**Kick-off: geared servo drive for chain feeders**

Our customer runs its own packing lines and pays for their repairs. Its fitters need a geared 400 W AC servo motor with a chain sprocket and a foot, to drive the chain feeders. We will build 3,000 a year.

**Work.** The chain is ISO 606 08A. The drive pulls 200 N continuously at 1.7 m/s and 590 N at peak, and survives 25 N m at its output when a tray jams. Lost motion at the chain stays under 0.3 mm. The lines are level, so nothing has to be held with the power off.

**Supply.** The existing amplifiers run on 200 V and give 2.6 A continuously and 11 A at the crest. They expect a 20-bit serial position signal on 5 V. Their tuning needs a motor inertia of at least 0.6 kg cm².

**Mounting.** The shaft lies 60 mm above the deck. Two M6 holes are 41 mm apart, and a third is on the centre line 66 mm behind them. The chain runs 49 mm ahead of the front pair and needs 6 mm of adjustment each way along the shaft. Without chain and leads, the drive stays within 275 mm long, 115 mm high and 75 mm wide, and one fitter lifts it: 4.5 kg at most. The leads reach a dry wiring box 150 mm away.

**Surroundings.** IP54, in air up to 40 °C.

**Upkeep.** A fitter changes the motor or the sprocket on the line without opening the gears. Spare motors have the common 60 mm face: 50 h7 spigot, four holes on a 70 mm circle, and a 14 h6 shaft 30 mm long. Bearings last 20,000 hours at the continuous pull.

**Our shop.** We make motors and gears. We cannot grind tooth flanks, and our lamination press frees only one piece a stroke.

**Design reasoning**

**From chain pull to a ratio**

I start at the sprocket. Fifteen teeth at 12.7 mm pitch give a 61.1 mm pitch circle, so 590 N is 18 N m, 200 N is 6.1 N m, and the 25 N m jam is 820 N of pull. Thirteen teeth would need less torque, but the chain speed would ripple by 2.9% instead of 2.2%. Seventeen would need 20.4 N m at peak. I take fifteen, 65 mm across.

400 W at 3000 rpm is 1.3 N m. At the amplifier's 11 A crest I expect 3.8 N m. With 96% efficiency, the peak pull needs a ratio of at least 18 / (3.8 × 0.96) = 4.9. The chain speed needs 535 rpm, which allows at most 5.6. The ratio is 5:1.

A plain spur pair loses on width. One mesh would carry what three planets share, so for the same tooth stress the module grows from 0.6 to about 1.04, and a 90-tooth wheel is then 96 mm across its tips. One planetary stage fits a 60 mm square housing: sun 18, three planets 27, ring 72 teeth. In a jam the sun carries about 5.2 N m, or 320 N a mesh.

**Gears without ground flanks**

Sun and planets are 16MnCr5, hobbed and case-hardened. Since we cannot grind the flanks, we grind the sun's shank and the planets' bores true to the hardened teeth. I leave 0.04 mm of backlash at the sun and 0.03 mm at the ring once it is pressed in. That is 0.07 / 27 = 2.6 mrad at the output, 9 arcmin.

The ring is a separate 42CrMo4 piece, open at both ends for the broach. Teeth cut straight into the housing would need a blind operation, because the housing narrows in front of them. The ring is pressed into a C45 housing. At the loosest fit, about 7.7 MPa on 1,570 mm² with friction of 0.1 holds 30 N m; a jam puts 20 N m on it.

The chain pulls 41.9 mm ahead of the front output bearing. Two 6203 bearings side by side would take 4.5 and 3.5 times the pull. I straddle the planets instead, with a 6203 in front and a thin 61808 behind, 34 mm apart. They take 2.2 and 1.2 times the pull. A wave washer preloads them.

The output shaft is one piece with the carrier, in 42CrMo4. Its weakest section is the end of the keyway: 820 N × 23.9 mm on a modulus of 205 mm³ gives 96 MPa of bending in a jam, and the torque adds 53 MPa of shear. The key is ground to 5 mm, at most 0.012 mm under, and the keyways in shaft and sprocket are cut 4.958 to 4.988 mm wide, so it has no play in either. The pin holes are reamed through carrier and rear plate while the two are screwed together, so they stay a marked pair.

**A motor that comes off alone**

The spare motor has a standard 14 mm shaft, so the sun cannot be cut on it. The sun is pressed into a hub with its own 6004 bearing, and a slit sleeve on the hub grips the motor shaft under a clamp collar. With the motor away, hub and sealed bearing still close the gearbox. I estimate that the collar holds 18 N m with its M4 screw at 4.5 N m; this has to be tested.

Two aluminium plates join gearbox and motor. A single plate would be shorter on screws, but the spring pin that keeps the loose collar in place goes in radially and needs open space. So the input cover carries the bearing, the collar and pin go on, and the adapter plate closes over them. A plugged 8.5 mm hole in its upper side lets a hex key reach the collar screw. The motor's corners are notched from its flange to its rear end, so a straight key reaches the four mounting screws.

The bracket is ductile iron, sand-cast and milled, with 9 mm walls. Its slots run along the shaft to line up the chain.

**Torque inside 60 mm**

The frame is a 6063 extrusion round a 56 mm stator, with a 36 mm bore and 52 mm of iron. Rated torque asks for 12 kPa of shear at the bore (1.3 N m / (2π × 18² × 52 mm³)), which is reasonable for a closed motor.

A one-piece lamination would need slot openings wide enough for a winding needle in that small bore. I split it into a star of twelve teeth and a yoke ring. Coils of 40 turns are wound outside, slid on the teeth and closed in by the yoke. The price is some flux lost through the 0.5 mm bridges between the teeth, and two dies, since our press frees one piece a stroke. Potting fixes the winding and carries heat to the frame.

Copper loss is 3 × 2.6² × 1.5 Ω = 30 W cold and about 40 W warm. The iron adds 14 W. I estimate 130 °C in the winding in 40 °C air, where class F allows 155 °C; the heat path to the bracket has to be worked out.

The rotor has two NdFeB rings on a C45 core, banded with glass tape, with a 0.5 mm air gap. The core with the shaft inside it gives 0.27 kg cm² and the magnets 0.29; the remaining shaft, band and bearing rings add some 0.05. That only just passes 0.6, so a steel ring on the shaft adds 0.04 and gives a place to balance.

End shields are A380 die castings, turned at their seats. The front bearing alone locates the rotor. The rear one slides in a close seat, which keeps the encoder disc on the axis.

**Position and leads**

The glass disc's finest track has 1024 lines; interpolated 1024 times, it gives 20 bits. Two more tracks, of 1023 and 992 lines, give the absolute angle within a motor turn. Dowels locate the detector board, and the 0.4 mm gap is set on a feeler.

A moulded PBT cover closes the encoder and a second one the power entry. Ribs squeeze the 6.3 mm power lead to 5.6 mm, so the rubber grommet only seals. The earth core has the most slack and goes taut last. A loop of encoder cores lets the cover be laid aside while its plug is fitted.

**Order of building**

The stator is shrunk into the warm frame and potted; then come the connection board, front flange with rotor, rear shield and encoder. The encoder angle is measured on the test stand and stored in its board. The ring goes into the gear housing, and the housing is bolted to the bracket while a straight key still reaches the bolts. Carrier, input cover with hub and sun, collar, adapter plate and motor follow. Key, sprocket and lead plugs come last.

**Check against the brief**

- Power and pull: 1.3 N m at 3000 rpm is 408 W. Through the gears it gives 204 N continuously and 597 N at peak. The iron's 14 W take 0.045 N m off the motor, which leaves 197 and 590 N before the seals' drag: missed. The ratio must rise towards 5.6 or the stack grow, and the torque at the output has to be tested.
- Chain speed: met, 1.9 m/s at 3000 rpm.
- Jam at 25 N m: met by calculation at shaft (133 MPa combined, against 650 MPa of yield) and ring; the key sees 3,570 N on 34 mm², 105 MPa, against 305 in C45. The sun's teeth see 320 N / (9.9 × 0.6 mm²) × 4.5 = 240 MPa, against about 430. The collar has to be tested.
- Lost motion: met by calculation. At the chain the gears give 0.08 mm and the planets' needles up to 0.05 mm, together 0.13 mm, which has to be tested. The tight key adds none. A standard key, up to 0.03 mm narrow in a sprocket with 0.03 mm of play, would add 0.22 mm there and miss with 0.35 mm.
- Inertia: met, about 0.66 kg cm².
- Supply and signal: 200 V and 20 bits by design; to be tested with the amplifier.
- Power off: nothing has to be held, so there is no brake.
- Mounting: met. The axis is at 60 mm, the hole pattern fits, the chain runs 49 mm ahead, and the slots give 7.2 mm each way.
- Size: met, 246 × 102.5 × 65 mm. Mass: met by estimate, 3.7 kg.
- Lead reach: met, about 200 mm.
- IP54 and 40 °C: to be tested. The lead plugs are not sealed and rely on the dry box.
- Motor and sprocket change: met. To bring the collar screw under its hole, the fitter moves the chain by up to three links. The sprocket's tight key needs a puller once two set screws are out; a stud and nut in the shaft's end thread draw the new one on.
- Bearing life: met by calculation at output and planets. At 200 N the output bearings carry 446 and 246 N against catalogue ratings of about 9.5 and 4.9 kN, far beyond 20,000 hours at 600 rpm. Each planet's needles carry 151 N against more than 2 kN. The rotor's bearings aren't shown: with the hub clamped on, three of them hold one shaft, and the spigots' play can force them out of line. That load has to be worked out, and the fits closed if it is too high. Seal and grease life have to be tested.

Three weak spots stay open. The encoder knows its place only within one of five motor turns per sprocket turn, so the line must home; the customer has to be asked whether it can. The two plates cover the gearbox-to-bracket bolts, so those parts normally leave the line together; that is to be put to its fitters. And the winding has no temperature sensor; the amplifier's overload trip has to protect it, and must be checked against the winding's heating, or a sensor built in.

design.py (build123d, millimetres) builds the pieces and their assembly, and ends with product, the parts list, where each made piece names the folder of its shop programs. Its other words: bodies: what moves as one, the first standing still; joins: how the copies of a body hold; joints: a tree, each at 0 in the pose drawn; couples: gears, screws, belts and cables; cables: drawn only; order: each copy with the way it comes from, and how far; show: about six seconds of the product at work; stands: false if it is held, hung or bolted down; mounted: what a wall, door or bench holds; planet: wheels on a carrier; in_place: wound, tied or threaded where it sits; yearly: how many are made in a year; spec: the ratings, loads, sizes and flows of such a product; drives: what moves each axis; tools: tool points with their payload; tolerances: datums, sizes and fits that matter, by piece. Part 1 of 3:

FILE: design.py
"""Geared 400 W AC servo drive: 60 mm servo motor, 5:1 planetary gearbox, foot bracket and chain sprocket.

The shafts lie along x, with 0 at the motor's mounting face. Each piece is built about its own z axis, which
points to the rear (+x); its own x points to the leads (+y). Names that end in _X are stations along the product.
"""
from math import acos, atan2, cos, degrees, hypot, pi, radians, sin, tan

from build123d import *


AXIS_Z = 32.5
EDGE, LEAD_IN = 0.3, 0.5  # broken edges, and chamfers of seats and spigots
SLIP = 0.03  # comes off a spigot or shaft that is put in by hand
PRESS, SHRINK_FIT = 0.03, 0.08  # interference of a press fit, and of the stator in its heated frame
SEAT, SPIGOT_PLAY = 0.01, 0.02  # off a shaft end and an h7 spigot; the first is also a k5 journal over its bearing's bore and an M6 seat under its outside
SEAL_GRIP, SQUEEZE = 0.2, 0.5  # how much larger than their holes a shaft seal, and a grommet or plug
DRAFT, DIE_DRAFT = 1, 2  # outer walls, and cores of die castings
CAST_STOCK, CAST_FILLET = 0.4, 0.8  # on the machined faces of die castings, and in their corners
MOULD_FILLET = 0.5  # inside the covers
SHUT_OFF = 3  # the lean of a notch's sides where core and cavity shut on each other
GATE_ROOM = 0.6  # for the vestige of a gate, which stands up to 0.5 proud
PITCH = {2: 0.4, 2.5: 0.45, 3: 0.5, 4: 0.7, 5: 0.8}
CLEAR = {2: 2.3, 2.5: 2.9, 3: 3.4, 4: 4.5, 5: 5.5}
BEARINGS = {"6000": (10, 26, 8), "6004": (20, 42, 12), "6202": (15, 35, 11), "6203": (17, 40, 12), "61808": (40, 52, 7)}  # ISO 15, sealed, all with C3 clearance
SHAFT_RINGS = {15: (14.3, 1, 1.1, 19.4), 17: (16.2, 1, 1.1, 21), 20: (19, 1.2, 1.3, 24.2)}  # DIN 471: groove, thickness, groove's width, outside
BORE_RINGS = {35: (37, 1.5, 1.6, 30.2), 40: (42.5, 1.75, 1.85, 34.7), 42: (44.5, 1.75, 1.85, 36.3)}  # DIN 472: groove, thickness, groove's width, inside


def steps(start, *rows):
    """A stepped shaft or bore from (diameter, end) rows: (diameter, from, to) for each step."""
    return [(d, z0, z1) for (d, z1), z0 in zip(rows, [start] + [z for _, z in rows])]


def polar(radius, angle):
    return radius * cos(radians(angle)), radius * sin(radians(angle))


def pinwheel(a, b):
    return [(a, b), (-b, a), (-a, -b), (b, -a)]


# Standard faces: the 60 mm servo flange, with its 50 h7 spigot, four holes on 70 and 14 h6 shaft
SQUARE, SPIGOT_D, BOLT_CIRCLE, SHAFT_D = 60, 50, 70, 14
BOLTS = pinwheel(*polar(BOLT_CIRCLE / 2, 45))
KEY_W, KEY_DEPTH, KEY_L, KEY_START, HUB_KEY_DEPTH = 5, 3, 25, 1.5, 2.3  # DIN 6885 A
KEYWAY_W = KEY_W - PRESS  # P9 in carrier and sprocket: an h7 key has no play in either
END_THREAD, END_DEPTH = 5, 10

# Stations
SPROCKET_X, OUTPUT_X, HOUSING_X, INPUT_X, ADAPTER_X, MOTOR_TIP_X = -126, -125, -90, -40, -23.5, -30
FRAME_X, SHIELD_X = 7.5, 92
KEY_ANGLE = 12

# Bracket
FOOT_L, BRACKET_WALL, AXIS_HEIGHT, BRACKET_CORNER = 110, 9, 60, 2
BRACKET_FILLET = 8.3  # a little over the cutter's radius
SLOT_W, SLOT_L, SLOTS = 6.6, 21, [(-20.5, 16.5), (20.5, 16.5), (0, 82.5)]  # for M6; across, and behind the upright
SPOT_W, SPOT_L, SPOT_DEPTH = 16.5, 26, 0.4

# Sprocket for ISO 606 08A chain
CHAIN_PITCH, SPROCKET_TEETH, SPROCKET_D, TOOTH_W = 12.7, 15, 65, 7.2
ROLLER_SEAT_R, ROLLER_SEAT_ANGLE, FLANK_R, TOOTH_EASE, TOOTH_EASE_H = 4.05, 124, 18, 1.3, 4.5
SPROCKET_HUB_D, SPROCKET_L, SET_SCREW_Z, SET_SCREW_ANGLES = 35, 22, 11.5, (0, -90)
SPROCKET_OUTSIDE = [(SPROCKET_D - 2 * TOOTH_EASE_H, 0), (SPROCKET_D, TOOTH_EASE), (SPROCKET_D, TOOTH_W - TOOTH_EASE), (SPROCKET_D - 2 * TOOTH_EASE_H, TOOTH_W),
                    (SPROCKET_HUB_D, TOOTH_W), (SPROCKET_HUB_D, SPROCKET_L - LEAD_IN), (SPROCKET_HUB_D - 2 * LEAD_IN, SPROCKET_L)]
SPROCKET_BORE = steps(0, (SHAFT_D, SPROCKET_L))

# Planetary stage
MODULE, PRESSURE_ANGLE, SUN_TEETH, PLANET_TEETH, PLANETS = 0.6, 20, 18, 27, 3
# The sun's mesh has 0.04 of backlash and the ring's 0.04 (0.03 once it is pressed in): 9 arcmin at the output, and 0.055 and 0.04 of radial room
SUN_THINNING, PLANET_THINNING, RING_THINNING = 0.025, 0.015, 0.025
RING_TEETH = SUN_TEETH + 2 * PLANET_TEETH
RATIO = 1 + RING_TEETH / SUN_TEETH
ORBIT_R = MODULE * (SUN_TEETH + PLANET_TEETH) / 2
PLANET_X, PLANET_W, PIN_D, PIN_L, NEEDLE_D, THRUST_T, THRUST_D, END_PLAY = -62.5, 9.9, 6, 24, 1.5, 0.5, 12, 0.1
PLANET_BORE_D = PIN_D + 2 * NEEDLE_D + SEAT  # G6 over an h5 pin: the needles run with 0.005 to 0.02 of play
PIN_SEAT_D = PIN_D - 0.02  # reamed through carrier and plate at one stroke
PLANET_ANGLES = [k * 360 / PLANETS for k in range(PLANETS)]
PINS = [polar(ORBIT_R, a) for a in PLANET_ANGLES]
PLANET_OUTSIDE = steps(0, (MODULE * (PLANET_TEETH + 2), PLANET_W))
PLANET_BORE = steps(0, (PLANET_BORE_D, PLANET_W))
SUN_X, HUB_X, SUN_SHANK_D, SUN_SHANK_L = PLANET_X - 0.2, -41.5, 8, 10
SUN_W = HUB_X - SUN_X
SUN_OUTSIDE = steps(0, (MODULE * (SUN_TEETH + 2), SUN_W), (SUN_SHANK_D + PRESS, SUN_W + SUN_SHANK_L))

# Gear housing
HOUSING_L, HOUSING_FLANGE_T, HOUSING_FLANGE_D, HOUSING_BODY_D, NOSE_L = INPUT_X - HOUSING_X, 10, 79, 69, 6
RELIEF_R, RELIEF_AT = 6.2, 36.7  # corner reliefs for the bolts' heads
# The carrier is straddled: its two bearings stand 34 apart, on either side of the planets, and take 2.2 and 1.2 times the chain's pull
OUT_D, OUT_OD, OUT_W = BEARINGS["6203"]
TAIL_D, TAIL_OD, TAIL_W = BEARINGS["61808"]
REGISTER_L, WAVE_H, WAVE_T, TAIL_WAVE_T = 2, 1, 0.3, 0.5  # spigots between the housings; wave washers as fitted
OUT_SEAL_W, OUT_SEAL_Z, OUT_BEARING_Z, RIB_W, RIB_D = 7, 1.3, 3.5, 3, 35
RIB_Z = OUT_BEARING_Z + OUT_W
RING_Z, RING_W, RING_OD, CARRIER_ROOM_D, REGISTER_D = 26.5, 11, 50, 46, TAIL_OD + SEAT
TAIL_Z = HOUSING_L - REGISTER_L - WAVE_H - TAIL_W
RING_PRESS = 0.06  # the top of an s6 seat in the housing's H6 bore
RING_OUTSIDE, RING_BORE = steps(0, (RING_OD + RING_PRESS, RING_W)), steps(0, (MODULE * (RING_TEETH - 2), RING_W))
HOUSING_OUTSIDE = steps(-NOSE_L, (SPIGOT_D - SPIGOT_PLAY, 0), (HOUSING_FLANGE_D, HOUSING_FLANGE_T), (HOUSING_BODY_D, HOUSING_L))
HOUSING_BORE = steps(-NOSE_L, (OUT_OD - SEAT, RIB_Z), (RIB_D, RIB_Z + RIB_W), (CARRIER_ROOM_D, RING_Z), (RING_OD, TAIL_Z - LEAD_IN), (REGISTER_D, HOUSING_L))
INPUT_SCREWS, ADAPTER_SCREWS, PLATE_GRIP, PLATE_THREAD, PLATE_SINK_D = pinwheel(15, 26), pinwheel(26, 15), 12, 10, 7.5

# Carrier with the output shaft
CARRIER_D, CHEEK_T, CARRIER_SHOULDER_D, TAIL_SHOULDER_D, JOURNAL_Z, SHIM_T = 41, 5, 21, 42.5, 28.5, 0.3
POST_Z = PLANET_X - THRUST_T - OUTPUT_X
POST_H = PLANET_W + 2 * THRUST_T + END_PLAY
POCKET_R, POST_INNER_D, POST_SCREW_R, POST_THREAD, SUN_HOLE_D, SUN_RECESS = 9.5, 22, 15.5, 8, 14, 1
POST_SCREWS = [polar(POST_SCREW_R, a + 180 / PLANETS) for a in PLANET_ANGLES]
CARRIER_OUTSIDE = steps(0, (SHAFT_D - SEAT, JOURNAL_Z), (OUT_D + SEAT, HOUSING_X + RIB_Z - OUTPUT_X), (CARRIER_SHOULDER_D, POST_Z - CHEEK_T), (CARRIER_D, POST_Z + POST_H))
CARRIER_RECESS = steps(POST_Z - SUN_RECESS, (SUN_HOLE_D, POST_Z), (POST_INNER_D, POST_Z + POST_H))
CARRIER_GROOVE_Z = HOUSING_X + OUT_BEARING_Z - SHIM_T - OUTPUT_X  # its rear flank
PLATE_X = OUTPUT_X + POST_Z + POST_H
CARRIER_PLATE_T = HOUSING_X + TAIL_Z + TAIL_W - PLATE_X
CARRIER_PLATE_OUTSIDE, CARRIER_PLATE_BORE = steps(0, (TAIL_SHOULDER_D, CARRIER_PLATE_T - TAIL_W), (TAIL_D + SEAT, CARRIER_PLATE_T)), steps(0, (SUN_HOLE_D, CARRIER_PLATE_T))
COUNTERSINK_D, SCREW_SINK, CAGE_PLAY = 6.8, 0.04, 0.15  # for ISO 10642 M3; beside a needle cage

# Input hub and clamp collar
IN_D, IN_OD, IN_W = BEARINGS["6004"]
HUB_NOSE, HUB_SHOULDER_D, HUB_NECK_D, SLEEVE_D, HUB_L, HUB_SLIT_W, HUB_SLIT_L = 3, 25, 18, 16, 34, 1, 16
COLLAR_X, COLLAR_D, COLLAR_W, COLLAR_SLIT_W, CLAMP_OFFSET, CLAMP_SEAT = -19, 32, 11, 1.5, 11, 5.5
COLLAR_PIN_D, COLLAR_PIN_L, COLLAR_PIN_IN, HUB_PIN_HOLE_D = 2, 8, 0.7, 2.3  # the pin keeps the loose collar under the plug's hole and its slit over the sleeve's
HUB_OUTSIDE = steps(0, (IN_D + SEAT, HUB_NOSE + IN_W), (HUB_SHOULDER_D, HUB_NOSE + IN_W + 2), (HUB_NECK_D, COLLAR_X - HUB_X), (SLEEVE_D - SLIP, HUB_L))
HUB_BORE = steps(0, (SUN_SHANK_D, SUN_SHANK_L + LEAD_IN), (SHAFT_D, HUB_L))
COLLAR_OUTSIDE, COLLAR_BORE = steps(0, (COLLAR_D, COLLAR_W)), steps(0, (SLEEVE_D, COLLAR_W))

# Input cover and adapter plate
PLATE_SQUARE, PLATE_CORNER_D, INPUT_L, ADAPTER_L = 62, 80, ADAPTER_X - INPUT_X, -ADAPTER_X
PLATE_BORE_D, MOTOR_RECESS = 37, 4
IN_BEARING_Z = HUB_X + HUB_NOSE - INPUT_X
INPUT_OUTSIDE = steps(-REGISTER_L, (REGISTER_D - SPIGOT_PLAY, 0), (PLATE_CORNER_D, INPUT_L), (SPIGOT_D - SPIGOT_PLAY, INPUT_L + REGISTER_L))
INPUT_BORE = steps(-REGISTER_L, (PLATE_BORE_D, IN_BEARING_Z), (IN_OD, INPUT_L + REGISTER_L))
ADAPTER_BORE = steps(0, (SPIGOT_D, REGISTER_L + LEAD_IN), (PLATE_BORE_D, ADAPTER_L - MOTOR_RECESS), (SPIGOT_D, ADAPTER_L))
ACCESS_D, ACCESS_OFFSET, ACCESS_X = 8.5, 10, COLLAR_X + COLLAR_W / 2
PLUG_HEAD_D, PLUG_HEAD_T = 11, 1.2
PLUG_STEM_L, PLUG_WALL = 5, 1.5
SPRING_WASHER_T = 0.9  # DIN 127 B M4, pressed flat

# Motor frame
FRAME_L, NOTCH_AT, NOTCH_R, NOTCH_EDGE_R = SHIELD_X - FRAME_X, 20.6, 4.5, 2
RIB_GROOVES, RIB_FIRST, RIB_PITCH, RIB_GROOVE_W, RIB_GROOVE_DEPTH = 7, 11.8, 0.9, 0.7, 0.09
PORT_A, PORT_B, PORT_THREAD = 26.5, 16.2, 10  # screw ports along the frame, the depth of their threads
PORTS, COVER_SCREWS = pinwheel(PORT_A, PORT_B), pinwheel(PORT_B, PORT_A)
STATOR_X, STATOR_D, FRAME_FRONT_D = 23.5, 56, 55.5
STATOR_KEY_D, STATOR_KEY_ANGLE, STATOR_KEY_PLAY = 1.6, 45, 0.2  # a nib on the yoke runs in a groove of the extrusion
FRAME_BORE = steps(0, (FRAME_FRONT_D, STATOR_X - FRAME_X), (STATOR_D, FRAME_L))
WINDOW_X, WINDOW_L, WINDOW_W, WINDOW_R, EARTH_AT, LUG_T, EARTH_WASHER_T = 86, 7, 14, 2, 11.2, 0.6, 0.4
TIP_ROOM_D, TIP_ROOM_DEPTH = 3, 1  # under the cover's screws

# Front flange and rear shield
FLANGE_T, FLANGE_CORNER_R, SPIGOT_L, HEAD_NOTCH_D, HEAD_NOTCH_DEPTH = 6.5, 4, 3, 6.2, 3.2
FRONT_D, FRONT_OD, FRONT_W = BEARINGS["6202"]
SEAL_D, SEAL_W, SEAL_END_X = 28, 4, 1.2
FRONT_BEARING_X, FLANGE_HOLE_D, FRONT_BOSS_D, FRONT_BOSS_END, WELL_D, WELL_FLOOR, FLANGE_RIBS, FLANGE_RIB_T = 2.5, 25, 41.6, 17, 48, 2, 8, 2.5
FLANGE_BORE = steps(-SPIGOT_L, (SEAL_D, SEAL_END_X), (FLANGE_HOLE_D, FRONT_BEARING_X), (FRONT_OD - SEAT, FRONT_BOSS_END))
REAR_D, REAR_OD, REAR_W = BEARINGS["6000"]
SHIELD_T, SHIELD_WEB, REAR_BOSS_D, REAR_BOSS_L, SHIELD_HOLE_D, SHIELD_RING_BORE = 4.5, 3, 31.5, 8, 16, 51
LIP_D, LIP_BORE, LIP_H = 53, 49.4, 2.5
REAR_BEARING_X = SHIELD_X + SHIELD_T - SHIELD_WEB - WAVE_H - REAR_W
SHIELD_BORE = steps(-REAR_BOSS_L, (REAR_OD, SHIELD_T - SHIELD_WEB), (SHIELD_HOLE_D, SHIELD_T))  # an H7 seat: the bearing slides in it, and keeps the code disc on the axis

# Stator: 12 slots, 40 turns of 0.55 mm wire in six layers on each tooth, 1.5 ohm a phase. With the bridges' leakage and the magnets at 100 C it gives
# 1.31 N m at 2.6 A and 3.82 N m at the 11 A crest; at rated torque the warm copper loses 40 W and the iron 14 W
SLOT_COUNT, LAMINATIONS, LAMINATION_T, STATOR_BORE_D, STATOR_TURN = 12, 104, 0.5, 36, 15
STACK_L = LAMINATIONS * LAMINATION_T
TOOTH_WIDTH, SHOE_AT, YOKE_AT, TOOTH_KEY, BRIDGE_T, BRIDGE_W, PUNCH_R = 4.8, 18.9, 25, 0.6, 0.5, 2.4, 0.25
TIP_PLAY, FLANK_PLAY = 0.02, 0.03  # of a tooth in the yoke's notch; the frame's shrink fit closes the first
TOOTH_ANGLES = [k * 360 / SLOT_COUNT for k in range(SLOT_COUNT)]
# A coil is wound on a mandrel, over a bobbin at each end and in a paper liner on each side, and is then slid on its tooth
BOBBIN_WALL, BOBBIN_FLOOR, BOBBIN_PLAY, BOBBIN_END, HORN_W, SLOT_GAP, END_TURN = 0.8, 1.5, 0.05, 5.2, 4.4, 0.1, 5
STACK_PLAY = 0.4  # between each bobbin and the stack, which is counted to its height within half a sheet
LINER_T, LINER_PAST = 0.2, 1.5  # it stands out past the iron
COIL_IN, COIL_OUT, COIL_SIDE = SHOE_AT + BOBBIN_PLAY + LINER_T, YOKE_AT - BOBBIN_PLAY - LINER_T, TOOTH_WIDTH / 2 + BOBBIN_PLAY + LINER_T
BOBBIN_GATE_AT, BOBBIN_GATE_W = (COIL_IN + COIL_OUT) / 2, 2  # the gate is sunk in a groove under the floor, clear of stack and yoke
POST_OUT, POST_W, COIL_PIN_AT, COIL_PIN_Y, COIL_PIN_D, COIL_PIN_L, COIL_PIN_IN = 26.7, 7, 25.5, 2.2, 0.8, 6, 2.5
POTTING_BORE, POTTING_END, POTTING_NOTCH = 36.2, 5.7, 4.2
RING_BOARD_X, RING_BOARD_D, RING_BOARD_BORE, RING_BOARD_T, PIN_HOLE_D, LEAD_HOLE_D = 82, 54.6, 35, 1.6, 1, 1.4
PHASE_PITCH, PHASE_TAIL_AT, PHASE_PIN_W, PHASE_PIN_Z = 3.96, 19.7, 0.8, 3.35  # the keyed socket on the connection board, which faces the frame's window
PHASE_BACK, PHASE_FLOOR, PHASE_MOUTH, PHASE_PLUG_END, PHASE_PLUG_W, PHASE_PLUG_H, PHASE_WALL, PHASE_KEY_W = 18.6, 21, 26.2, 32, 11.9, 4, 0.6, 1
COIL_PINS = [polar(hypot(COIL_PIN_AT, COIL_PIN_Y), STATOR_TURN + a + side * degrees(atan2(COIL_PIN_Y, COIL_PIN_AT))) for a in TOOTH_ANGLES for side in (-1, 1)]
LEAD_PADS = [(PHASE_TAIL_AT, k * PHASE_PITCH) for k in (-1, 0, 1)]

# Rotor: 0.66 kg cm2. Its two ring magnets are given their 10 poles once they are bonded, in a fixture that takes the shaft by its keyway
MAGNET_RINGS, MAGNET_T, BAND_T, CORE_D, CORE_BORE_D = 2, 3, 0.2, 28.6, 16
MAGNET_L = STACK_L / MAGNET_RINGS
MAGNET_PLAY = 0.12  # for the adhesive, and for the core, which swells on its shaft and with heat while the rings don't
INERTIA_X, INERTIA_D, INERTIA_W, INERTIA_BORE_D = 18, 35, 4, 17  # the rotor is balanced on this ring and the core's rear face
SEAL_LAND_X, SHAFT_COLLAR_D, REAR_SHOULDER_D, STUB_D, STUB_END_X, STUB_FLAT, STUB_FLAT_L = -4, 20, 13, 8, 107.5, 0.5, 4
MOTOR_KEYWAY_L = 22.5
SHAFT_OUTSIDE = [(d, z0 - MOTOR_TIP_X, z1 - MOTOR_TIP_X) for d, z0, z1 in steps(
    MOTOR_TIP_X, (SHAFT_D - SEAT, SEAL_LAND_X), (FRONT_D + SEAT, FRONT_BEARING_X + FRONT_W), (SHAFT_COLLAR_D, INERTIA_X), (INERTIA_BORE_D + PRESS, STATOR_X),
    (CORE_BORE_D + PRESS, STATOR_X + STACK_L), (REAR_SHOULDER_D, REAR_BEARING_X), (REAR_D + SEAT, REAR_BEARING_X + REAR_W + LEAD_IN), (STUB_D - SEAT, STUB_END_X))]
CORE_OUTSIDE, CORE_BORE = steps(0, (CORE_D, STACK_L)), steps(0, (CORE_BORE_D, STACK_L))
INERTIA_OUTSIDE, INERTIA_BORE = steps(0, (INERTIA_D, INERTIA_W)), steps(0, (INERTIA_BORE_D, INERTIA_W))

# Encoder
BASE_X, BASE_D, BASE_T, BASE_STEP, BASE_BORE_D, BASE_SCREWS = SHIELD_X + SHIELD_T, 48, 3.5, 0.6, 13, [(0, -18), (0, 18)]
DUST_BORE, DUST_D, DUST_H, EAR_D, EAR_R, EAR_ANGLES = 41, 43.6, 8, 4.6, 21.5, (0, 120, 240)
EARS = [polar(EAR_R, a) for a in EAR_ANGLES]
BASE_OUTSIDE = steps(-REGISTER_L, (SHIELD_HOLE_D - SLIP, 0), (BASE_D, BASE_T), (2 * EAR_R - EAR_D - 0.1, BASE_T + BASE_STEP))
BASE_BORE = steps(-REGISTER_L, (BASE_BORE_D, BASE_T + BASE_STEP))
# The tracks' phases give the absolute angle at power-up; the finest is interpolated to 20 bits
DUST_X, DETECTOR_X = BASE_X + BASE_T, BASE_X + BASE_T + BASE_STEP
DETECTOR_T, DETECTOR_IN, DETECTOR_OUT, DETECTOR_FROM, DETECTOR_TO = 0.8, 7.5, 20.2, 129, 231
DOWEL_D, DOWEL_L, DOWEL_PROUD, DOWELS = 2, 5, 0.4, [polar(10.3, a) for a in (145, 215)]  # they locate the detector board
DOWEL_HOLE_D = DOWEL_D + 0.05
TRACK_R, ARRAY_W, ARRAY_T, DISC_GAP = 14.5, 5, 0.9, 0.4  # the gap is set on a feeler before the hub's screw is tightened
DISC_X = DETECTOR_X + DETECTOR_T + ARRAY_T + DISC_GAP
DISC_HUB_X, DISC_D, DISC_BORE_D, DISC_T, DISC_SEAT_D = 99, 33.2, 10, 1, 16
HUB_SCREW_X, HUB_SCREW_L, SHAFT_TURN = (DISC_X + DISC_T + STUB_END_X) / 2, 4, 90
DISC_PLAY = 0.2  # off the hub's pilot: room to centre the disc on its tracks, and for its elastic adhesive
DISC_HUB_OUTSIDE = steps(0, (DISC_BORE_D - DISC_PLAY, DISC_X + DISC_T - DISC_HUB_X), (DISC_SEAT_D, STUB_END_X - DISC_HUB_X))
DISC_HUB_BORE = steps(0, (STUB_D, STUB_END_X - DISC_HUB_X))
HOLDER_W, HOLDER_IN, HOLDER_Z, HOLDER_TOP, HOLDER_POCKET = 7.5, 10.5, 4.7, 10.6, (2, 4.5)
LAMP_D, LAMP_L, LAMP_FLANGE_D, LAMP_FLANGE_T = 4.7, 6, 5.4, 0.6  # TO-46 with a lens
MAIN_BOARD_X, MAIN_BOARD_D, MAIN_BOARD_T, HOLDER_PLAY = DUST_X + DUST_H, 48.6, 1.2, 0.5
HEADER_R, HEADER_ANGLES, HEADER_PINS, HEADER_PITCH, HEADER_HOLE_D = 18.2, (147, 213), 8, 1.27, 0.65
HEADER_HOLES = [[(Rot(0, 0, a) * Pos(HEADER_R, (k + 0.5 - HEADER_PINS / 2) * HEADER_PITCH)).position for k in range(HEADER_PINS)] for a in HEADER_ANGLES]
HEADER_W, HEADER_H, HEADER_PIN_W, HEADER_PIN_L = 2.1, 2.1, 0.4, 3
# Each track has a sine and a cosine, each with its complement: M the master, S the segment and N the nonius track
HEADER_NETS = [("+5V", "VREF", "PS_N", "NS_N", "PS_S", "NS_S", "PS_M", "NS_M"), ("NC_M", "PC_M", "NC_S", "PC_S", "NC_N", "PC_N", "LED", "GND")]
LAMP_PADS = [(-11.5, -5.8), (-11.5, 5.8)]
SOCKET_AT, SOCKET_L, SOCKET_W, SOCKET_H, SOCKET_PITCH, BOARD_PLUG_L = 11, 4.1, 10.8, 4.3, 1.25, 5.7  # JST GH, 5 ways

# Encoder cover, with its lead clamp
GASKET_T, GASKET_SEAT = 1, 0.8  # free, and squeezed as far as the stops allow
COVER_X = BASE_X + GASKET_SEAT
COVER_H, COVER_EDGE_R, CROWN_D, CROWN_TOP_D, CROWN_H = 20, 0.6, 55, 38, 2.2
COVER_WALL, COVER_PAD_R, COVER_CORE_D = 2, 4.4, 3.6
STOP_RIB_R, STOP_RIB_W, STOP_RIB_SPREAD = 25, 1.6, 6  # beside each screw, they land on the shield's lip
HUMP_W, HUMP_FOOT, HUMP_SLOPE, HUMP_SEAT_L, HUMP_REAR, HUMP_RISE, RAMP_FROM, RAMP_TO = 22, 32.5, 25, 15.5, 36, 3, 9, 18
HUMP_ROOM_W, HUMP_MOUTH_H, GROMMET_FOOT_H, GROMMET_FOOT_W = 11.6, 10.5, 3, 13
CLAMP_L, CLAMP_T, CLAMP_SCREW_AT, SLEEVE_OD = 13.5, 2.5, 8.4, 8.6
CLAMP_HOLE_D, CLAMP_PILOT_D, CLAMP_PILOT_DEPTH, CLAMP_STOP = 2.5, 1.8, 5.8, (1.2, 2.2)
HUMP_SEAT = Pos(HUMP_FOOT, 0, 0) * Rot(0, 90 + HUMP_SLOPE, 0) * Pos(-HUMP_SEAT_L / 2, 0, 0)
HUMP_RIDGE = (HUMP_FOOT + HUMP_SEAT_L * sin(radians(HUMP_SLOPE)), HUMP_SEAT_L * cos(radians(HUMP_SLOPE)))
LEAD_D, SHRINK_TUBE_D, WIRE_D, SIGNAL_D = 6.3, 7.1, 1.5, 0.8

# Power lead cap
CAP_X, CAP_L, CAP_W, CAP_H, CAP_END_LEAN, CAP_SIDE_LEAN, CAP_BEVEL_L, CAP_BEVEL_H = 62, 33, 35, 11.7, 1, 2, 8.5, 6.5
CAP_SCREW_L, CAP_SCREW_AT, CAP_NOTCH_W, CAP_FLOOR, POWER_LEAD_H, GROMMET_W, GROMMET_L = 13, 12.5, 6.4, 3.5, 4.3, 8.6, 4.5
CAP_CREASE = 4.5  # the sides stand upright to here, and lean in above
CAP_WALL, CAP_GASKET_WEB, CAP_STOP_D = 2, 3, 4.6
# The cap's screws close two pairs of ribs, in the cap and on a saddle, on the lead's jacket
GRIP_D, GRIP_RIBS, GRIP_RIB_T, GRIP_GAP, JACKET_END = 5.6, (7.5, 13.5), 1.8, 0.1, 16
SADDLE_W, SADDLE_BASE_T, SADDLE_LUG_W, SADDLE_LUG_H, SADDLE_PLAY = 15, 1.7, 2, 7, 0.15
SADDLE_L, SADDLE_AT = GRIP_RIBS[1] - GRIP_RIBS[0] + GRIP_RIB_T, sum(GRIP_RIBS) / 2

# Labels, left blank: length, width
LABEL_T, CAUTION_LABEL, RATING_LABEL, REAR_LABEL, GEARBOX_LABEL = 0.1, (34, 13), (18, 22), (13, 32), (66, 33)
CAUTION_X, GEARBOX_LABEL_X, LABEL_RAMP, HOT_LABEL_R, HOT_LABEL_Y = 46, -53, 5.5, 9, -2.5

PLUG_PITCH, PLUG_BODY_L, PLUG_L, PLUG_RIB, CRIMP_AT = 4.14, 13.5, 23.7, 1, 4  # Mini-Universal MATE-N-LOK
TIE_L, TIE_W, TIE_T, TIE_HEAD = 100, 2.5, 1, 4.2
LEAD_TIE_D, LEAD_TIE_TAIL, BUNDLE_TIE_D, BUNDLE_TIE_TAIL = 14, (-5, 10), 19, (10, -30)  # the loop, and how the tail leans and swings
FROM_BASE = (Align.CENTER, Align.CENTER, Align.MIN)
FROM_TOP = (Align.CENTER, Align.CENTER, Align.MAX)


# Sketches and features that several pieces share

def contour(rows, edge=EDGE, inside=False):
    """The (diameter, z) corners of a stepped shaft or bore, its outer corners broken."""
    way, corners = (-1 if inside else 1), []
    for k, (d, z0, z1) in enumerate(rows):
        for z, along, next_to in ((z0, 1, k - 1), (z1, -1, k + 1)):
            rise = way * (d - rows[next_to][0]) / 2 if 0 <= next_to < len(rows) else 4 * edge
            size = max(min(edge, round(rise - 0.3, 1)), 0)
            corners += [(d - way * 2 * size, z), (d, z + along * size)][::along] if size else [(d, z)]
    return corners


def half_section(corners):
    """What lies between a contour and the axis."""
    with BuildSketch(Plane.XZ) as sketch:
        with BuildLine():
            Polyline((0, corners[0][1]), *[(d / 2, z) for d, z in corners], (0, corners[-1][1]), close=True)
        make_face()
    return sketch.sketch


def shaft(rows, edge=EDGE):
    return half_section(contour(rows, edge))


def bore(rows, edge=EDGE):
    return half_section(contour(rows, edge, inside=True))


def ring(inner, outer, z0, z1):
    with BuildSketch(Plane.XZ) as sketch:
        with Locations((inner / 2, z0)):
            Rectangle((outer - inner) / 2, z1 - z0, align=Align.MIN)
    return sketch.sketch


def drill_depth(size, depth):
    """How deep the full diameter of the tap drill goes under a blind thread."""
    return depth + 2 * PITCH[size]


def drilled(d, depth):
    """Blind holes at the active locations, into the material along -z."""
    Cylinder(d / 2, depth, align=FROM_TOP, mode=Mode.SUBTRACT)
    with Locations((0, 0, -depth)):
        Cone(0, d / 2, 0.3 * d, align=FROM_TOP, mode=Mode.SUBTRACT)


def tapped(size, depth):
    Cylinder(size / 2, depth, align=FROM_TOP, mode=Mode.SUBTRACT)
    drilled(size - PITCH[size], drill_depth(size, depth))


def keyway(start, length, width=KEY_W):
    """A closed DIN 6885 keyway on the +x side of a 14 mm shaft."""
    with BuildSketch(Plane.YZ.offset(SHAFT_D / 2 - KEY_DEPTH)) as sketch:
        with Locations((0, start + length / 2)):
            SlotOverall(length, width, rotation=90)
    return sketch.sketch


def flank(teeth, thinning, low, high, count):
    """(radius, half angle) along an involute tooth from radius low to high."""
    pitch_r = MODULE * teeth / 2
    base_r = pitch_r * cos(radians(PRESSURE_ANGLE))
    involute = lambda r: tan(acos(base_r / r)) - acos(base_r / r)
    low = max(low, base_r)
    radii = [low + (high - low) * (k / (count - 1)) ** 1.3 for k in range(count)]
    return [(r, degrees((pi * MODULE / 2 - thinning) / (2 * pitch_r) + involute(pitch_r) - involute(r))) for r in radii]


def gear(teeth, thinning, internal=False):
    """An involute spur gear with a tooth on +x; internal: the room inside a ring gear, with a gap there."""
    root_r = MODULE * (teeth / 2 - (1 if internal else 1.25))
    tip_r = MODULE * (teeth / 2 + (1.25 if internal else 1))
    side = flank(teeth, -thinning if internal else thinning, root_r, tip_r, 3 if internal else 5)
    with BuildSketch(mode=Mode.PRIVATE) as tooth:
        with BuildLine():
            points = [polar(r, half) for r, half in side]
            ThreePointArc(*points) if internal else Spline(*points)
            Polyline((root_r - MODULE, 0), polar(root_r - MODULE, side[0][1]), points[0])
            mirror(about=Plane.XZ)
            ThreePointArc(points[-1], (tip_r, 0), polar(tip_r, -side[-1][1]))
        make_face()
    with BuildSketch() as sketch:
        Circle(root_r)
        with PolarLocations(0, teeth):
            add(tooth.sketch)
    return sketch.sketch


def frame_outline():
    """The motor's section: a square with a rounded notch for the key at each corner."""
    with BuildSketch() as sketch:
        Rectangle(SQUARE, SQUARE)
        with PolarLocations(0, 4):
            with Locations((NOTCH_AT, NOTCH_AT)):
                Rectangle(SQUARE, SQUARE, align=Align.MIN, mode=Mode.SUBTRACT)
        fillet([v for v in sketch.vertices() if abs(abs(v.X) - abs(v.Y)) < 0.1], NOTCH_R)
        fillet([v for v in sketch.vertices() if max(abs(v.X), abs(v.Y)) > SQUARE / 2 - 0.1], NOTCH_EDGE_R)
    return sketch.sketch


def head_notches(places, width):
    """Seats for four screw heads, each open to the nearest flat."""
    with BuildSketch() as sketch:
        for x, y in places:
            outward = (0 if x > 0 else 180) if abs(x) > abs(y) else (90 if y > 0 else 270)
            with Locations(Location((x, y), outward)):
                Circle(width / 2)
                Rectangle(2 * width, width, align=(Align.MIN, Align.CENTER))
    return sketch.sketch


# Bracket and sprocket

def bracket_side():
    top, sole = SQUARE / 2, -AXIS_HEIGHT
    with BuildSketch(Plane.XZ) as side:
        with BuildLine():
            Polyline((sole, -BRACKET_WALL), (top, -BRACKET_WALL), (top, 0), (sole + BRACKET_WALL, 0), (sole + BRACKET_WALL, FOOT_L - BRACKET_WALL), (sole, FOOT_L - BRACKET_WALL), close=True)
        make_face()
        fillet(side.vertices().sort_by_distance((sole + BRACKET_WALL, 0))[0], BRACKET_FILLET)
    return side.sketch


def make_bracket():
    sole = -AXIS_HEIGHT
    with BuildPart() as bracket:
        extrude(bracket_side(), SQUARE / 2, both=True)
        chamfer(bracket.edges().filter_by(Axis.Z).group_by(Axis.X)[-1], BRACKET_CORNER)
        with BuildSketch():
            Circle(SPIGOT_D / 2)
            with Locations(*BOLTS):
                Circle(5 / 2)
        extrude(amount=-BRACKET_WALL, mode=Mode.SUBTRACT)
        chamfer(bracket.edges().filter_by(GeomType.CIRCLE).filter_by(lambda e: e.radius > SPIGOT_D / 2 - 1).sort_by(Axis.Z)[-1], LEAD_IN)
        with BuildSketch(Plane.YZ.offset(sole)):
            with Locations(*SLOTS):
                SlotOverall(SLOT_L, SLOT_W, rotation=90)
        extrude(amount=BRACKET_WALL, mode=Mode.SUBTRACT)
        with BuildSketch(Plane.YZ.offset(sole + BRACKET_WALL - SPOT_DEPTH)):
            with Locations(*SLOTS[:2]):
                SlotOverall(SPOT_L, SPOT_W, rotation=90)
        extrude(amount=BRACKET_FILLET, mode=Mode.SUBTRACT)
    return bracket.part


def tooth_gap():
    """Half of the ISO 606 gap on +x: the roller's centre, the seat's end, the flank's centre and a point on the flank beyond the tip."""
    roller = Vector(CHAIN_PITCH / 2 / sin(pi / SPROCKET_TEETH), 0)
    lean = 180 - ROLLER_SEAT_ANGLE / 2
    centre = roller + Vector(polar(ROLLER_SEAT_R + FLANK_R, lean))
    return roller, roller + Vector(polar(ROLLER_SEAT_R, lean)), centre, centre + Vector(polar(FLANK_R, lean + 180 + 17))


def make_sprocket():
    roller, seat_end, _, tip = tooth_gap()
    with BuildPart() as sprocket:
        revolve(half_section(SPROCKET_OUTSIDE), Axis.Z)
        with BuildSketch(mode=Mode.PRIVATE) as gap:
            with BuildLine():
                RadiusArc((roller.X - ROLLER_SEAT_R, 0), seat_end, ROLLER_SEAT_R)
                RadiusArc(seat_end, tip, -FLANK_R)
                Polyline(tip, (SPROCKET_D, tip.Y), (SPROCKET_D, 0))
                mirror(about=Plane.XZ)
            make_face()
        with BuildSketch():
            with PolarLocations(0, SPROCKET_TEETH):
                add(gap.sketch)
        extrude(amount=TOOTH_W, mode=Mode.SUBTRACT)
        revolve(bore(SPROCKET_BORE, LEAD_IN), Axis.Z, mode=Mode.SUBTRACT)
        Box(SHAFT_D / 2 + HUB_KEY_DEPTH, KEYWAY_W, SPROCKET_L, align=(Align.MIN, Align.CENTER, Align.MIN), mode=Mode.SUBTRACT)
        with Locations(*[Rot(0, 0, a) * Pos(0, 0, SET_SCREW_Z) * Rot(0, 90, 0) for a in SET_SCREW_ANGLES]):
            Cylinder(5 / 2, SPROCKET_HUB_D, align=FROM_BASE, mode=Mode.SUBTRACT)
    return sprocket.part


# Gearbox

def make_gear_housing():
    groove_d, _, groove_w, _ = BORE_RINGS[OUT_OD]
    with BuildPart() as housing:
        revolve(shaft(HOUSING_OUTSIDE, LEAD_IN), Axis.Z)
        Box(SQUARE, SQUARE, 4 * HOUSING_L, mode=Mode.INTERSECT)
        revolve(bore(HOUSING_BORE, LEAD_IN), Axis.Z, mode=Mode.SUBTRACT)
        revolve(ring(0, groove_d, OUT_BEARING_Z - groove_w, OUT_BEARING_Z), Axis.Z, mode=Mode.SUBTRACT)
        with BuildSketch(Plane.XY.offset(HOUSING_FLANGE_T)):
            with PolarLocations(RELIEF_AT, 4, 45):
                Circle(RELIEF_R)
        extrude(amount=HOUSING_L, mode=Mode.SUBTRACT)
        with Locations(*BOLTS):
            Hole(CLEAR[5] / 2)
        with Locations(*[(x, y, HOUSING_L) for x, y in INPUT_SCREWS]):
            tapped(4, PLATE_THREAD)
    return housing.part


def make_ring_gear():
    """Open at both ends, so that the broach runs through. Its press fit alone carries the torque into the housing."""
    with BuildPart() as ring_gear:
        revolve(shaft(RING_OUTSIDE, LEAD_IN), Axis.Z)
        revolve(bore(RING_BORE), Axis.Z, mode=Mode.SUBTRACT)
        extrude(gear(RING_TEETH, RING_THINNING, internal=True), RING_W, dir=(0, 0, 1), mode=Mode.SUBTRACT)
    return ring_gear.part


def make_carrier():
    groove_d, _, groove_w, _ = SHAFT_RINGS[OUT_D]
    with BuildPart() as carrier:
        revolve(shaft(CARRIER_OUTSIDE, LEAD_IN), Axis.Z)
        revolve(ring(groove_d, CARRIER_D, CARRIER_GROOVE_Z - groove_w, CARRIER_GROOVE_Z), Axis.Z, mode=Mode.SUBTRACT)
        revolve(bore(CARRIER_RECESS, 0), Axis.Z, mode=Mode.SUBTRACT)
        with BuildSketch(Plane.XY.offset(POST_Z)):
            with PolarLocations(ORBIT_R, PLANETS):
                Circle(POCKET_R)
                Rectangle(CARRIER_D, 2 * POCKET_R, align=(Align.MIN, Align.CENTER))
        extrude(amount=POST_H, mode=Mode.SUBTRACT)
        with Locations(*PINS):
            Hole(PIN_SEAT_D / 2)
        with Locations(*[(x, y, POST_Z + POST_H) for x, y in POST_SCREWS]):
            tapped(3, POST_THREAD)
        extrude(keyway(KEY_START, KEY_L, KEYWAY_W), KEY_DEPTH, dir=(1, 0, 0), mode=Mode.SUBTRACT)
        with Locations(Rot(180, 0, 0)):
            tapped(END_THREAD, END_DEPTH)
    return carrier.part


def make_carrier_plate():
    with BuildPart() as plate:
        revolve(shaft(CARRIER_PLATE_OUTSIDE), Axis.Z)
        revolve(bore(CARRIER_PLATE_BORE), Axis.Z, mode=Mode.SUBTRACT)
        with Locations(*PINS):
            Hole(PIN_SEAT_D / 2)
        with Locations(*[(x, y, CARRIER_PLATE_T) for x, y in POST_SCREWS]):
            CounterSinkHole(CLEAR[3] / 2, COUNTERSINK_D / 2, counter_sink_angle=90)
    return plate.part


def make_planet():
    with BuildPart() as planet:
        extrude(gear(PLANET_TEETH, PLANET_THINNING), PLANET_W, dir=(0, 0, 1))
        revolve(shaft(PLANET_OUTSIDE), Axis.Z, mode=Mode.INTERSECT)
        revolve(bore(PLANET_BORE), Axis.Z, mode=Mode.SUBTRACT)
    return planet.part


def make_sun():
    with BuildPart() as sun:
        extrude(gear(SUN_TEETH, SUN_THINNING), SUN_W, dir=(0, 0, 1))
        with Locations((0, 0, SUN_W)):
            Cylinder(SUN_SHANK_D / 2 + LEAD_IN, SUN_SHANK_L, align=FROM_BASE)
        revolve(shaft(SUN_OUTSIDE), Axis.Z, mode=Mode.INTERSECT)
    return sun.part


def make_input_hub():
    groove_d, _, groove_w, _ = SHAFT_RINGS[IN_D]
    with BuildPart() as hub:
        revolve(shaft(HUB_OUTSIDE), Axis.Z)
        revolve(bore(HUB_BORE), Axis.Z, mode=Mode.SUBTRACT)
        revolve(ring(groove_d, HUB_SHOULDER_D, HUB_NOSE - groove_w, HUB_NOSE), Axis.Z, mode=Mode.SUBTRACT)
        with Locations((0, 0, HUB_L)):
            Box(HUB_SLIT_W, HUB_SHOULDER_D, HUB_SLIT_L, align=FROM_TOP, mode=Mode.SUBTRACT)
        with Locations(Pos(0, 0, ACCESS_X - HUB_X) * Rot(-90, 0, 0)):
            Cylinder(HUB_PIN_HOLE_D / 2, SLEEVE_D, align=FROM_BASE, mode=Mode.SUBTRACT)
    return hub.part


def make_clamp_collar():
    with BuildPart() as collar:
        revolve(shaft(COLLAR_OUTSIDE), Axis.Z)
        revolve(bore(COLLAR_BORE), Axis.Z, mode=Mode.SUBTRACT)
        Box(COLLAR_SLIT_W, COLLAR_D, COLLAR_W, align=(Align.CENTER, Align.MAX, Align.MIN), mode=Mode.SUBTRACT)
        with Locations(Pos(0, -CLAMP_OFFSET, COLLAR_W / 2) * Rot(0, 90, 0)):
            Cylinder(4 / 2, COLLAR_D, align=FROM_TOP, mode=Mode.SUBTRACT)
            Cylinder(4.3 / 2, COLLAR_D, align=FROM_BASE, mode=Mode.SUBTRACT)
        with BuildSketch(Plane.YZ.offset(CLAMP_SEAT)):
            with Locations((-CLAMP_OFFSET - COLLAR_D / 4, COLLAR_W / 2)):
                SlotCenterToCenter(COLLAR_D / 2, PLATE_SINK_D)
        extrude(amount=COLLAR_D, mode=Mode.SUBTRACT)
        with Locations(Pos(0, 0, COLLAR_W / 2) * Rot(-90, 0, 0)):
            Cylinder(COLLAR_PIN_D / 2, COLLAR_D, align=FROM_BASE, mode=Mode.SUBTRACT)
    return collar.part


def plate_outline():
    with BuildSketch() as sketch:
        Rectangle(PLATE_SQUARE, PLATE_SQUARE)
        Circle(PLATE_CORNER_D / 2, mode=Mode.INTERSECT)
    return sketch.sketch

def make_input_cover():
    groove_d, _, groove_w, _ = BORE_RINGS[IN_OD]
    with BuildPart() as cover:
        extrude(plate_outline(), INPUT_L)
        chamfer(cover.edges().group_by(Axis.Z)[0] + cover.edges().group_by(Axis.Z)[-1], EDGE)
        revolve(shaft([INPUT_OUTSIDE[0], (PLATE_SQUARE - 2, 0, INPUT_L), INPUT_OUTSIDE[2]]), Axis.Z)
        revolve(bore(INPUT_BORE), Axis.Z, mode=Mode.SUBTRACT)
        revolve(ring(0, groove_d, IN_BEARING_Z + IN_W, IN_BEARING_Z + IN_W + groove_w), Axis.Z, mode=Mode.SUBTRACT)
        with Locations(*[(x, y, INPUT_L) for x, y in INPUT_SCREWS]):
            CounterBoreHole(CLEAR[4] / 2, PLATE_SINK_D / 2, INPUT_L - PLATE_GRIP)
        with Locations(*[(x, y, INPUT_L) for x, y in ADAPTER_SCREWS]):
            tapped(4, PLATE_THREAD)
    return cover.part


def make_adapter_plate():
    with BuildPart() as plate:
        extrude(plate_outline(), ADAPTER_L)
        chamfer(plate.edges().group_by(Axis.Z)[0] + plate.edges().group_by(Axis.Z)[-1], EDGE)
        revolve(bore(ADAPTER_BORE), Axis.Z, mode=Mode.SUBTRACT)
        with Locations(*[(x, y, ADAPTER_L) for x, y in ADAPTER_SCREWS]):
            CounterBoreHole(CLEAR[4] / 2, PLATE_SINK_D / 2, ADAPTER_L - PLATE_GRIP)
        with Locations(*[(x, y, ADAPTER_L) for x, y in BOLTS]):
            tapped(4, PLATE_THREAD)
        with Locations(Pos(0, -ACCESS_OFFSET, ACCESS_X - ADAPTER_X) * Rot(0, 90, 0)):
            Cylinder(ACCESS_D / 2, PLATE_SQUARE, align=FROM_BASE, mode=Mode.SUBTRACT)
    return plate.part


def make_access_plug():
    with BuildPart() as plug:
        revolve(shaft(steps(-PLUG_STEM_L, (ACCESS_D + SQUEEZE, 0)), LEAD_IN), Axis.Z)
        Cylinder((ACCESS_D + SQUEEZE) / 2, 2 * LEAD_IN, align=FROM_TOP)
        Cylinder(PLUG_HEAD_D / 2, PLUG_HEAD_T, align=FROM_BASE)
        fillet(plug.edges().sort_by(Axis.Z)[-1], 0.8)
        with Locations((0, 0, -EDGE)):
            Cone(ACCESS_D / 2 - PLUG_WALL + 0.1, ACCESS_D / 2 - PLUG_WALL, PLUG_STEM_L - EDGE, align=FROM_TOP, mode=Mode.SUBTRACT)
    return plug.part


# Motor housing

def frame_section():
    with BuildSketch() as sketch:
        add(frame_outline())
        with PolarLocations(0, 2):
            with Locations(*[(side * (RIB_FIRST + k * RIB_PITCH), SQUARE / 2) for side in (-1, 1) for k in range(RIB_GROOVES)]):
                Polygon((-RIB_GROOVE_W / 2, 0), (0, -RIB_GROOVE_DEPTH), (RIB_GROOVE_W / 2, 0), align=None, mode=Mode.SUBTRACT)
        with Locations(*PORTS):
            Circle((3 - PITCH[3]) / 2, mode=Mode.SUBTRACT)
    return sketch.sketch


def stator_keyway():
    with BuildSketch() as sketch:
        with PolarLocations(STATOR_D / 2 - STATOR_KEY_D, 1, STATOR_KEY_ANGLE):
            SlotCenterToCenter(2 * STATOR_KEY_D, STATOR_KEY_D + STATOR_KEY_PLAY)
    return sketch.sketch


def make_motor_frame():
    with BuildPart() as frame:
        extrude(frame_section(), FRAME_L)
        revolve(bore(FRAME_BORE), Axis.Z, mode=Mode.SUBTRACT)
        extrude(stator_keyway(), FRAME_L, mode=Mode.SUBTRACT)
        with Locations(*[(x, y, z) for x, y in PORTS for z in (PORT_THREAD / 2, FRAME_L - PORT_THREAD / 2)]):
            Cylinder(3 / 2, PORT_THREAD, mode=Mode.SUBTRACT)
        with Locations(*[(x, y, FRAME_L) for x, y in COVER_SCREWS]):
            drilled(TIP_ROOM_D, TIP_ROOM_DEPTH)
        with BuildSketch(Plane.YZ):
            with Locations((0, WINDOW_X - FRAME_X)):
                RectangleRounded(WINDOW_W, WINDOW_L, WINDOW_R)
        extrude(amount=SQUARE, mode=Mode.SUBTRACT)
        chamfer(frame.faces().sort_by(Axis.X)[-1].inner_wires()[0].edges(), LEAD_IN)
        with BuildSketch(Plane.YZ):
            with Locations((EARTH_AT, WINDOW_X - FRAME_X)):
                Circle(3 / 2)
            with Locations(*[(side * CAP_SCREW_AT, CAP_X + CAP_SCREW_L - FRAME_X) for side in (-1, 1)]):
                Circle(2.5 / 2)
        extrude(amount=SQUARE, mode=Mode.SUBTRACT)
    return frame.part


def flange_casting():
    """The front flange as it leaves the die."""
    with BuildPart() as casting:
        with BuildSketch(Plane.XY.offset(FLANGE_T)):
            RectangleRounded(SQUARE, SQUARE, FLANGE_CORNER_R)
        extrude(amount=-FLANGE_T - CAST_STOCK, taper=DRAFT)
        extrude(frame_outline().moved(Pos(0, 0, FLANGE_T)), FRAME_X - FLANGE_T + CAST_STOCK)
        with BuildSketch(Plane.XY.offset(-CAST_STOCK)):
            Circle(SPIGOT_D / 2 + CAST_STOCK + 0.1)
        extrude(amount=CAST_STOCK - SPIGOT_L, taper=DIE_DRAFT)
        with BuildSketch(Plane.XY.offset(FRAME_X)):
            Circle(FRAME_FRONT_D / 2 + CAST_STOCK + 0.1)
        extrude(amount=REGISTER_L, taper=DIE_DRAFT)
        with BuildSketch(Plane.XY.offset(FRAME_X + REGISTER_L)):
            Circle(FRONT_BOSS_D / 2 - LEAD_IN)
        extrude(amount=FRONT_BOSS_END - FRAME_X - REGISTER_L, taper=DIE_DRAFT)
        with BuildSketch(Plane.XY.offset(FRAME_X + REGISTER_L)) as wells:
            Circle(WELL_D / 2)
            Circle(FRONT_BOSS_D / 2 - LEAD_IN, mode=Mode.SUBTRACT)
            with PolarLocations(WELL_D / 2, FLANGE_RIBS):
                Rectangle(WELL_D / 4, FLANGE_RIB_T, mode=Mode.SUBTRACT)
            fillet(wells.vertices(), 1)
        extrude(amount=WELL_FLOOR - FRAME_X - REGISTER_L, taper=DIE_DRAFT, mode=Mode.SUBTRACT)
        fillet(casting.edges().filter_by_position(Axis.Z, WELL_FLOOR - 0.01, WELL_FLOOR + 0.01), CAST_FILLET * 0.75)
        extrude(head_notches(PORTS, HEAD_NOTCH_D).moved(Pos(0, 0, HEAD_NOTCH_DEPTH)), -HEAD_NOTCH_DEPTH - CAST_STOCK, taper=-DIE_DRAFT, mode=Mode.SUBTRACT)
        revolve(cored(FLANGE_BORE, 1), Axis.Z, mode=Mode.SUBTRACT)
    return casting.part


def cored(rows, waist):
    """The cored hole for a stepped bore: stock on each step, and draft away from the step numbered waist."""
    corners = []
    for k, (d, z0, z1) in enumerate(rows):
        z0 -= CAST_STOCK * (1 if k <= waist else -1)
        z1 += CAST_STOCK * (1 if k >= waist else -1)
        wide, narrow = d - 2 * CAST_STOCK, d - 2 * CAST_STOCK - 2 * (z1 - z0) * tan(radians(DIE_DRAFT))
        corners += [(wide, z0), (narrow, z1)] if k < waist else [(narrow, z0), (wide, z1)]
    return half_section(corners)


def make_front_flange():
    groove_d, _, groove_w, _ = BORE_RINGS[FRONT_OD]
    with BuildPart() as flange:
        add(flange_casting())
        revolve(shaft(steps(-SPIGOT_L, (SPIGOT_D - SPIGOT_PLAY, 0), (2 * SQUARE, FRAME_X), (FRAME_FRONT_D - SLIP, FRAME_X + REGISTER_L), (WELL_D, 2 * FRONT_BOSS_END))), Axis.Z, mode=Mode.INTERSECT)
        revolve(bore(FLANGE_BORE), Axis.Z, mode=Mode.SUBTRACT)
        revolve(ring(0, groove_d, FRONT_BEARING_X + FRONT_W, FRONT_BEARING_X + FRONT_W + groove_w), Axis.Z, mode=Mode.SUBTRACT)
        with Locations(*BOLTS):
            Hole(CLEAR[4] / 2)
        with Locations(*PORTS):
            Hole(3.2 / 2)
    return flange.part


def shield_casting():
    """The rear shield as it leaves the die."""
    with BuildPart() as casting:
        extrude(frame_outline().moved(Pos(0, 0, -CAST_STOCK)), SHIELD_T + CAST_STOCK, taper=DRAFT)
        with BuildSketch(Plane.XY.offset(-CAST_STOCK)):
            Circle(STATOR_D / 2 + CAST_STOCK + 0.1)
            Circle(SHIELD_RING_BORE / 2, mode=Mode.SUBTRACT)
        extrude(amount=CAST_STOCK - REGISTER_L)
        with BuildSketch(Plane.XY.offset(-CAST_STOCK)):
            Circle(REAR_BOSS_D / 2)
        extrude(amount=CAST_STOCK - REAR_BOSS_L, taper=DIE_DRAFT)
        fillet(casting.edges().filter_by(GeomType.CIRCLE).filter_by(lambda e: abs(e.arc_center.Z + CAST_STOCK) < 0.01 and REAR_OD < 2 * e.radius < STATOR_D), CAST_FILLET)
        with BuildSketch(Plane.XY.offset(SHIELD_T)):
            Circle(LIP_D / 2)
            Circle(LIP_BORE / 2 - CAST_STOCK, mode=Mode.SUBTRACT)
        extrude(amount=LIP_H)
        with Locations((0, 0, SHIELD_T)):
            Cylinder(LIP_BORE / 2, CAST_STOCK, align=FROM_BASE)
        revolve(cored(SHIELD_BORE, 1), Axis.Z, mode=Mode.SUBTRACT)
    return casting.part


def make_rear_shield():
    with BuildPart() as shield:
        add(shield_casting())
        revolve(shaft(steps(-2 * REAR_BOSS_L, (SHIELD_RING_BORE, -REGISTER_L), (STATOR_D - SLIP, 0), (2 * SQUARE, 2 * SHIELD_T))), Axis.Z, mode=Mode.INTERSECT)
        revolve(bore(SHIELD_BORE + [(LIP_BORE, SHIELD_T, SHIELD_T + LIP_H)]), Axis.Z, mode=Mode.SUBTRACT)
        with Locations(*PORTS):
            Hole(3.2 / 2)
        with Locations(*COVER_SCREWS, *BASE_SCREWS):
            Hole(2.5 / 2)
    return shield.part


# Stator

def make_star_lamination():
    # Star and yoke would nest in one die; this press frees one piece a stroke, so each has its own
    with BuildPart() as star:
        with BuildSketch() as sketch:
            RegularPolygon(SHOE_AT, SLOT_COUNT, major_radius=False, rotation=180 / SLOT_COUNT)
            with PolarLocations(0, SLOT_COUNT):
                Rectangle(YOKE_AT + TOOTH_KEY, TOOTH_WIDTH, align=(Align.MIN, Align.CENTER))
            with PolarLocations(STATOR_BORE_D / 2 + BRIDGE_T + BRIDGE_W / 2, SLOT_COUNT, 180 / SLOT_COUNT):
                Circle(BRIDGE_W / 2, mode=Mode.SUBTRACT)
            fillet(sketch.vertices(), PUNCH_R)
            Circle(STATOR_BORE_D / 2, mode=Mode.SUBTRACT)
        extrude(amount=LAMINATION_T)
    return star.part


def make_yoke_lamination():
    with BuildPart() as yoke:
        with BuildSketch(mode=Mode.PRIVATE) as opening:
            RegularPolygon(YOKE_AT, SLOT_COUNT, major_radius=False, rotation=180 / SLOT_COUNT)
            with PolarLocations(0, SLOT_COUNT):
                Rectangle(YOKE_AT + TOOTH_KEY + TIP_PLAY, TOOTH_WIDTH + 2 * FLANK_PLAY, align=(Align.MIN, Align.CENTER))
            fillet(opening.vertices(), PUNCH_R)
        with BuildSketch():
            Circle((STATOR_D + SHRINK_FIT) / 2)
            with PolarLocations(STATOR_D / 2, 1, STATOR_KEY_ANGLE - STATOR_TURN):
                Circle(STATOR_KEY_D / 2)
            add(opening.sketch, mode=Mode.SUBTRACT)
        extrude(amount=LAMINATION_T)
    return yoke.part


def slot_half(at):
    """Half the width that a bobbin or coil may take at that distance from the axis."""
    return at * tan(pi / SLOT_COUNT) - SLOT_GAP - LINER_T


def slot_wedge(inner, outer, more=0):
    """The section that a wound bobbin fills between two distances from the axis."""
    with BuildSketch() as sketch:
        Polygon(*[(x, side * (slot_half(x) + more)) for x, side in ((inner, -1), (outer, -1), (outer, 1), (inner, 1))], align=None)
    return sketch.sketch


def bobbin_pins():
    """The two terminal pins, where the bobbin is moulded over them."""
    return [Pos(COIL_PIN_AT, side * COIL_PIN_Y, STACK_L / 2 + BOBBIN_END - COIL_PIN_IN) * make_pin(COIL_PIN_D, COIL_PIN_L) for side in (-1, 1)]


def make_bobbin_end():
    """About the motor's axis, on the tooth at +x, from the middle of the stack. Its horn passes the yoke's notch."""
    floor, top = STACK_L / 2 + STACK_PLAY, STACK_L / 2 + BOBBIN_END
    with BuildPart() as bobbin:
        with Locations((COIL_IN - BOBBIN_WALL, 0, floor)):
            Box(COIL_OUT - COIL_IN + BOBBIN_WALL, 2 * (COIL_SIDE - LINER_T), BOBBIN_FLOOR, align=(Align.MIN, Align.CENTER, Align.MIN))
        fillet(bobbin.edges().filter_by(Axis.X).group_by(Axis.Z)[-1], EDGE)
        with BuildSketch(Plane.XZ):
            with Locations((BOBBIN_GATE_AT, floor)):
                RectangleRounded(BOBBIN_GATE_W, 2 * GATE_ROOM, EDGE)
        extrude(amount=COIL_SIDE, both=True, mode=Mode.SUBTRACT)
        with Locations((COIL_IN, 0, top)):
            Box(BOBBIN_WALL, 2 * slot_half(COIL_IN - BOBBIN_WALL), BOBBIN_END - LINER_PAST, align=(Align.MAX, Align.CENTER, Align.MAX))
        with Locations((COIL_OUT, 0, top)):
            Box(BOBBIN_WALL, HORN_W, top - floor, align=(Align.MIN, Align.CENTER, Align.MAX))
    return bobbin.part


def make_bobbin():
    """The rear one, with a post for the coil's pins."""
    with BuildPart() as bobbin:
        add(make_bobbin_end())
        with Locations((COIL_OUT, 0, STACK_L / 2 + BOBBIN_END)):
            Box(POST_OUT - COIL_OUT, POST_W, BOBBIN_END - LINER_PAST, align=(Align.MIN, Align.CENTER, Align.MAX))
        add(bobbin_pins(), mode=Mode.SUBTRACT)
    return bobbin.part


def make_slot_liner():
    """It is folded all round one side of a coil: against tooth, shoe, yoke and the next coil. Its lap is left out."""
    with BuildPart() as liner:
        with BuildSketch():
            for grow, mode in ((LINER_T, Mode.ADD), (0, Mode.SUBTRACT)):
                inner, outer = COIL_IN - grow, COIL_OUT + grow
                Polygon((inner, COIL_SIDE - grow), (outer, COIL_SIDE - grow), (outer, slot_half(outer) + grow), (inner, slot_half(inner) + grow), align=None, mode=mode)
        extrude(amount=STACK_L / 2 + LINER_PAST, both=True)
    return liner.part
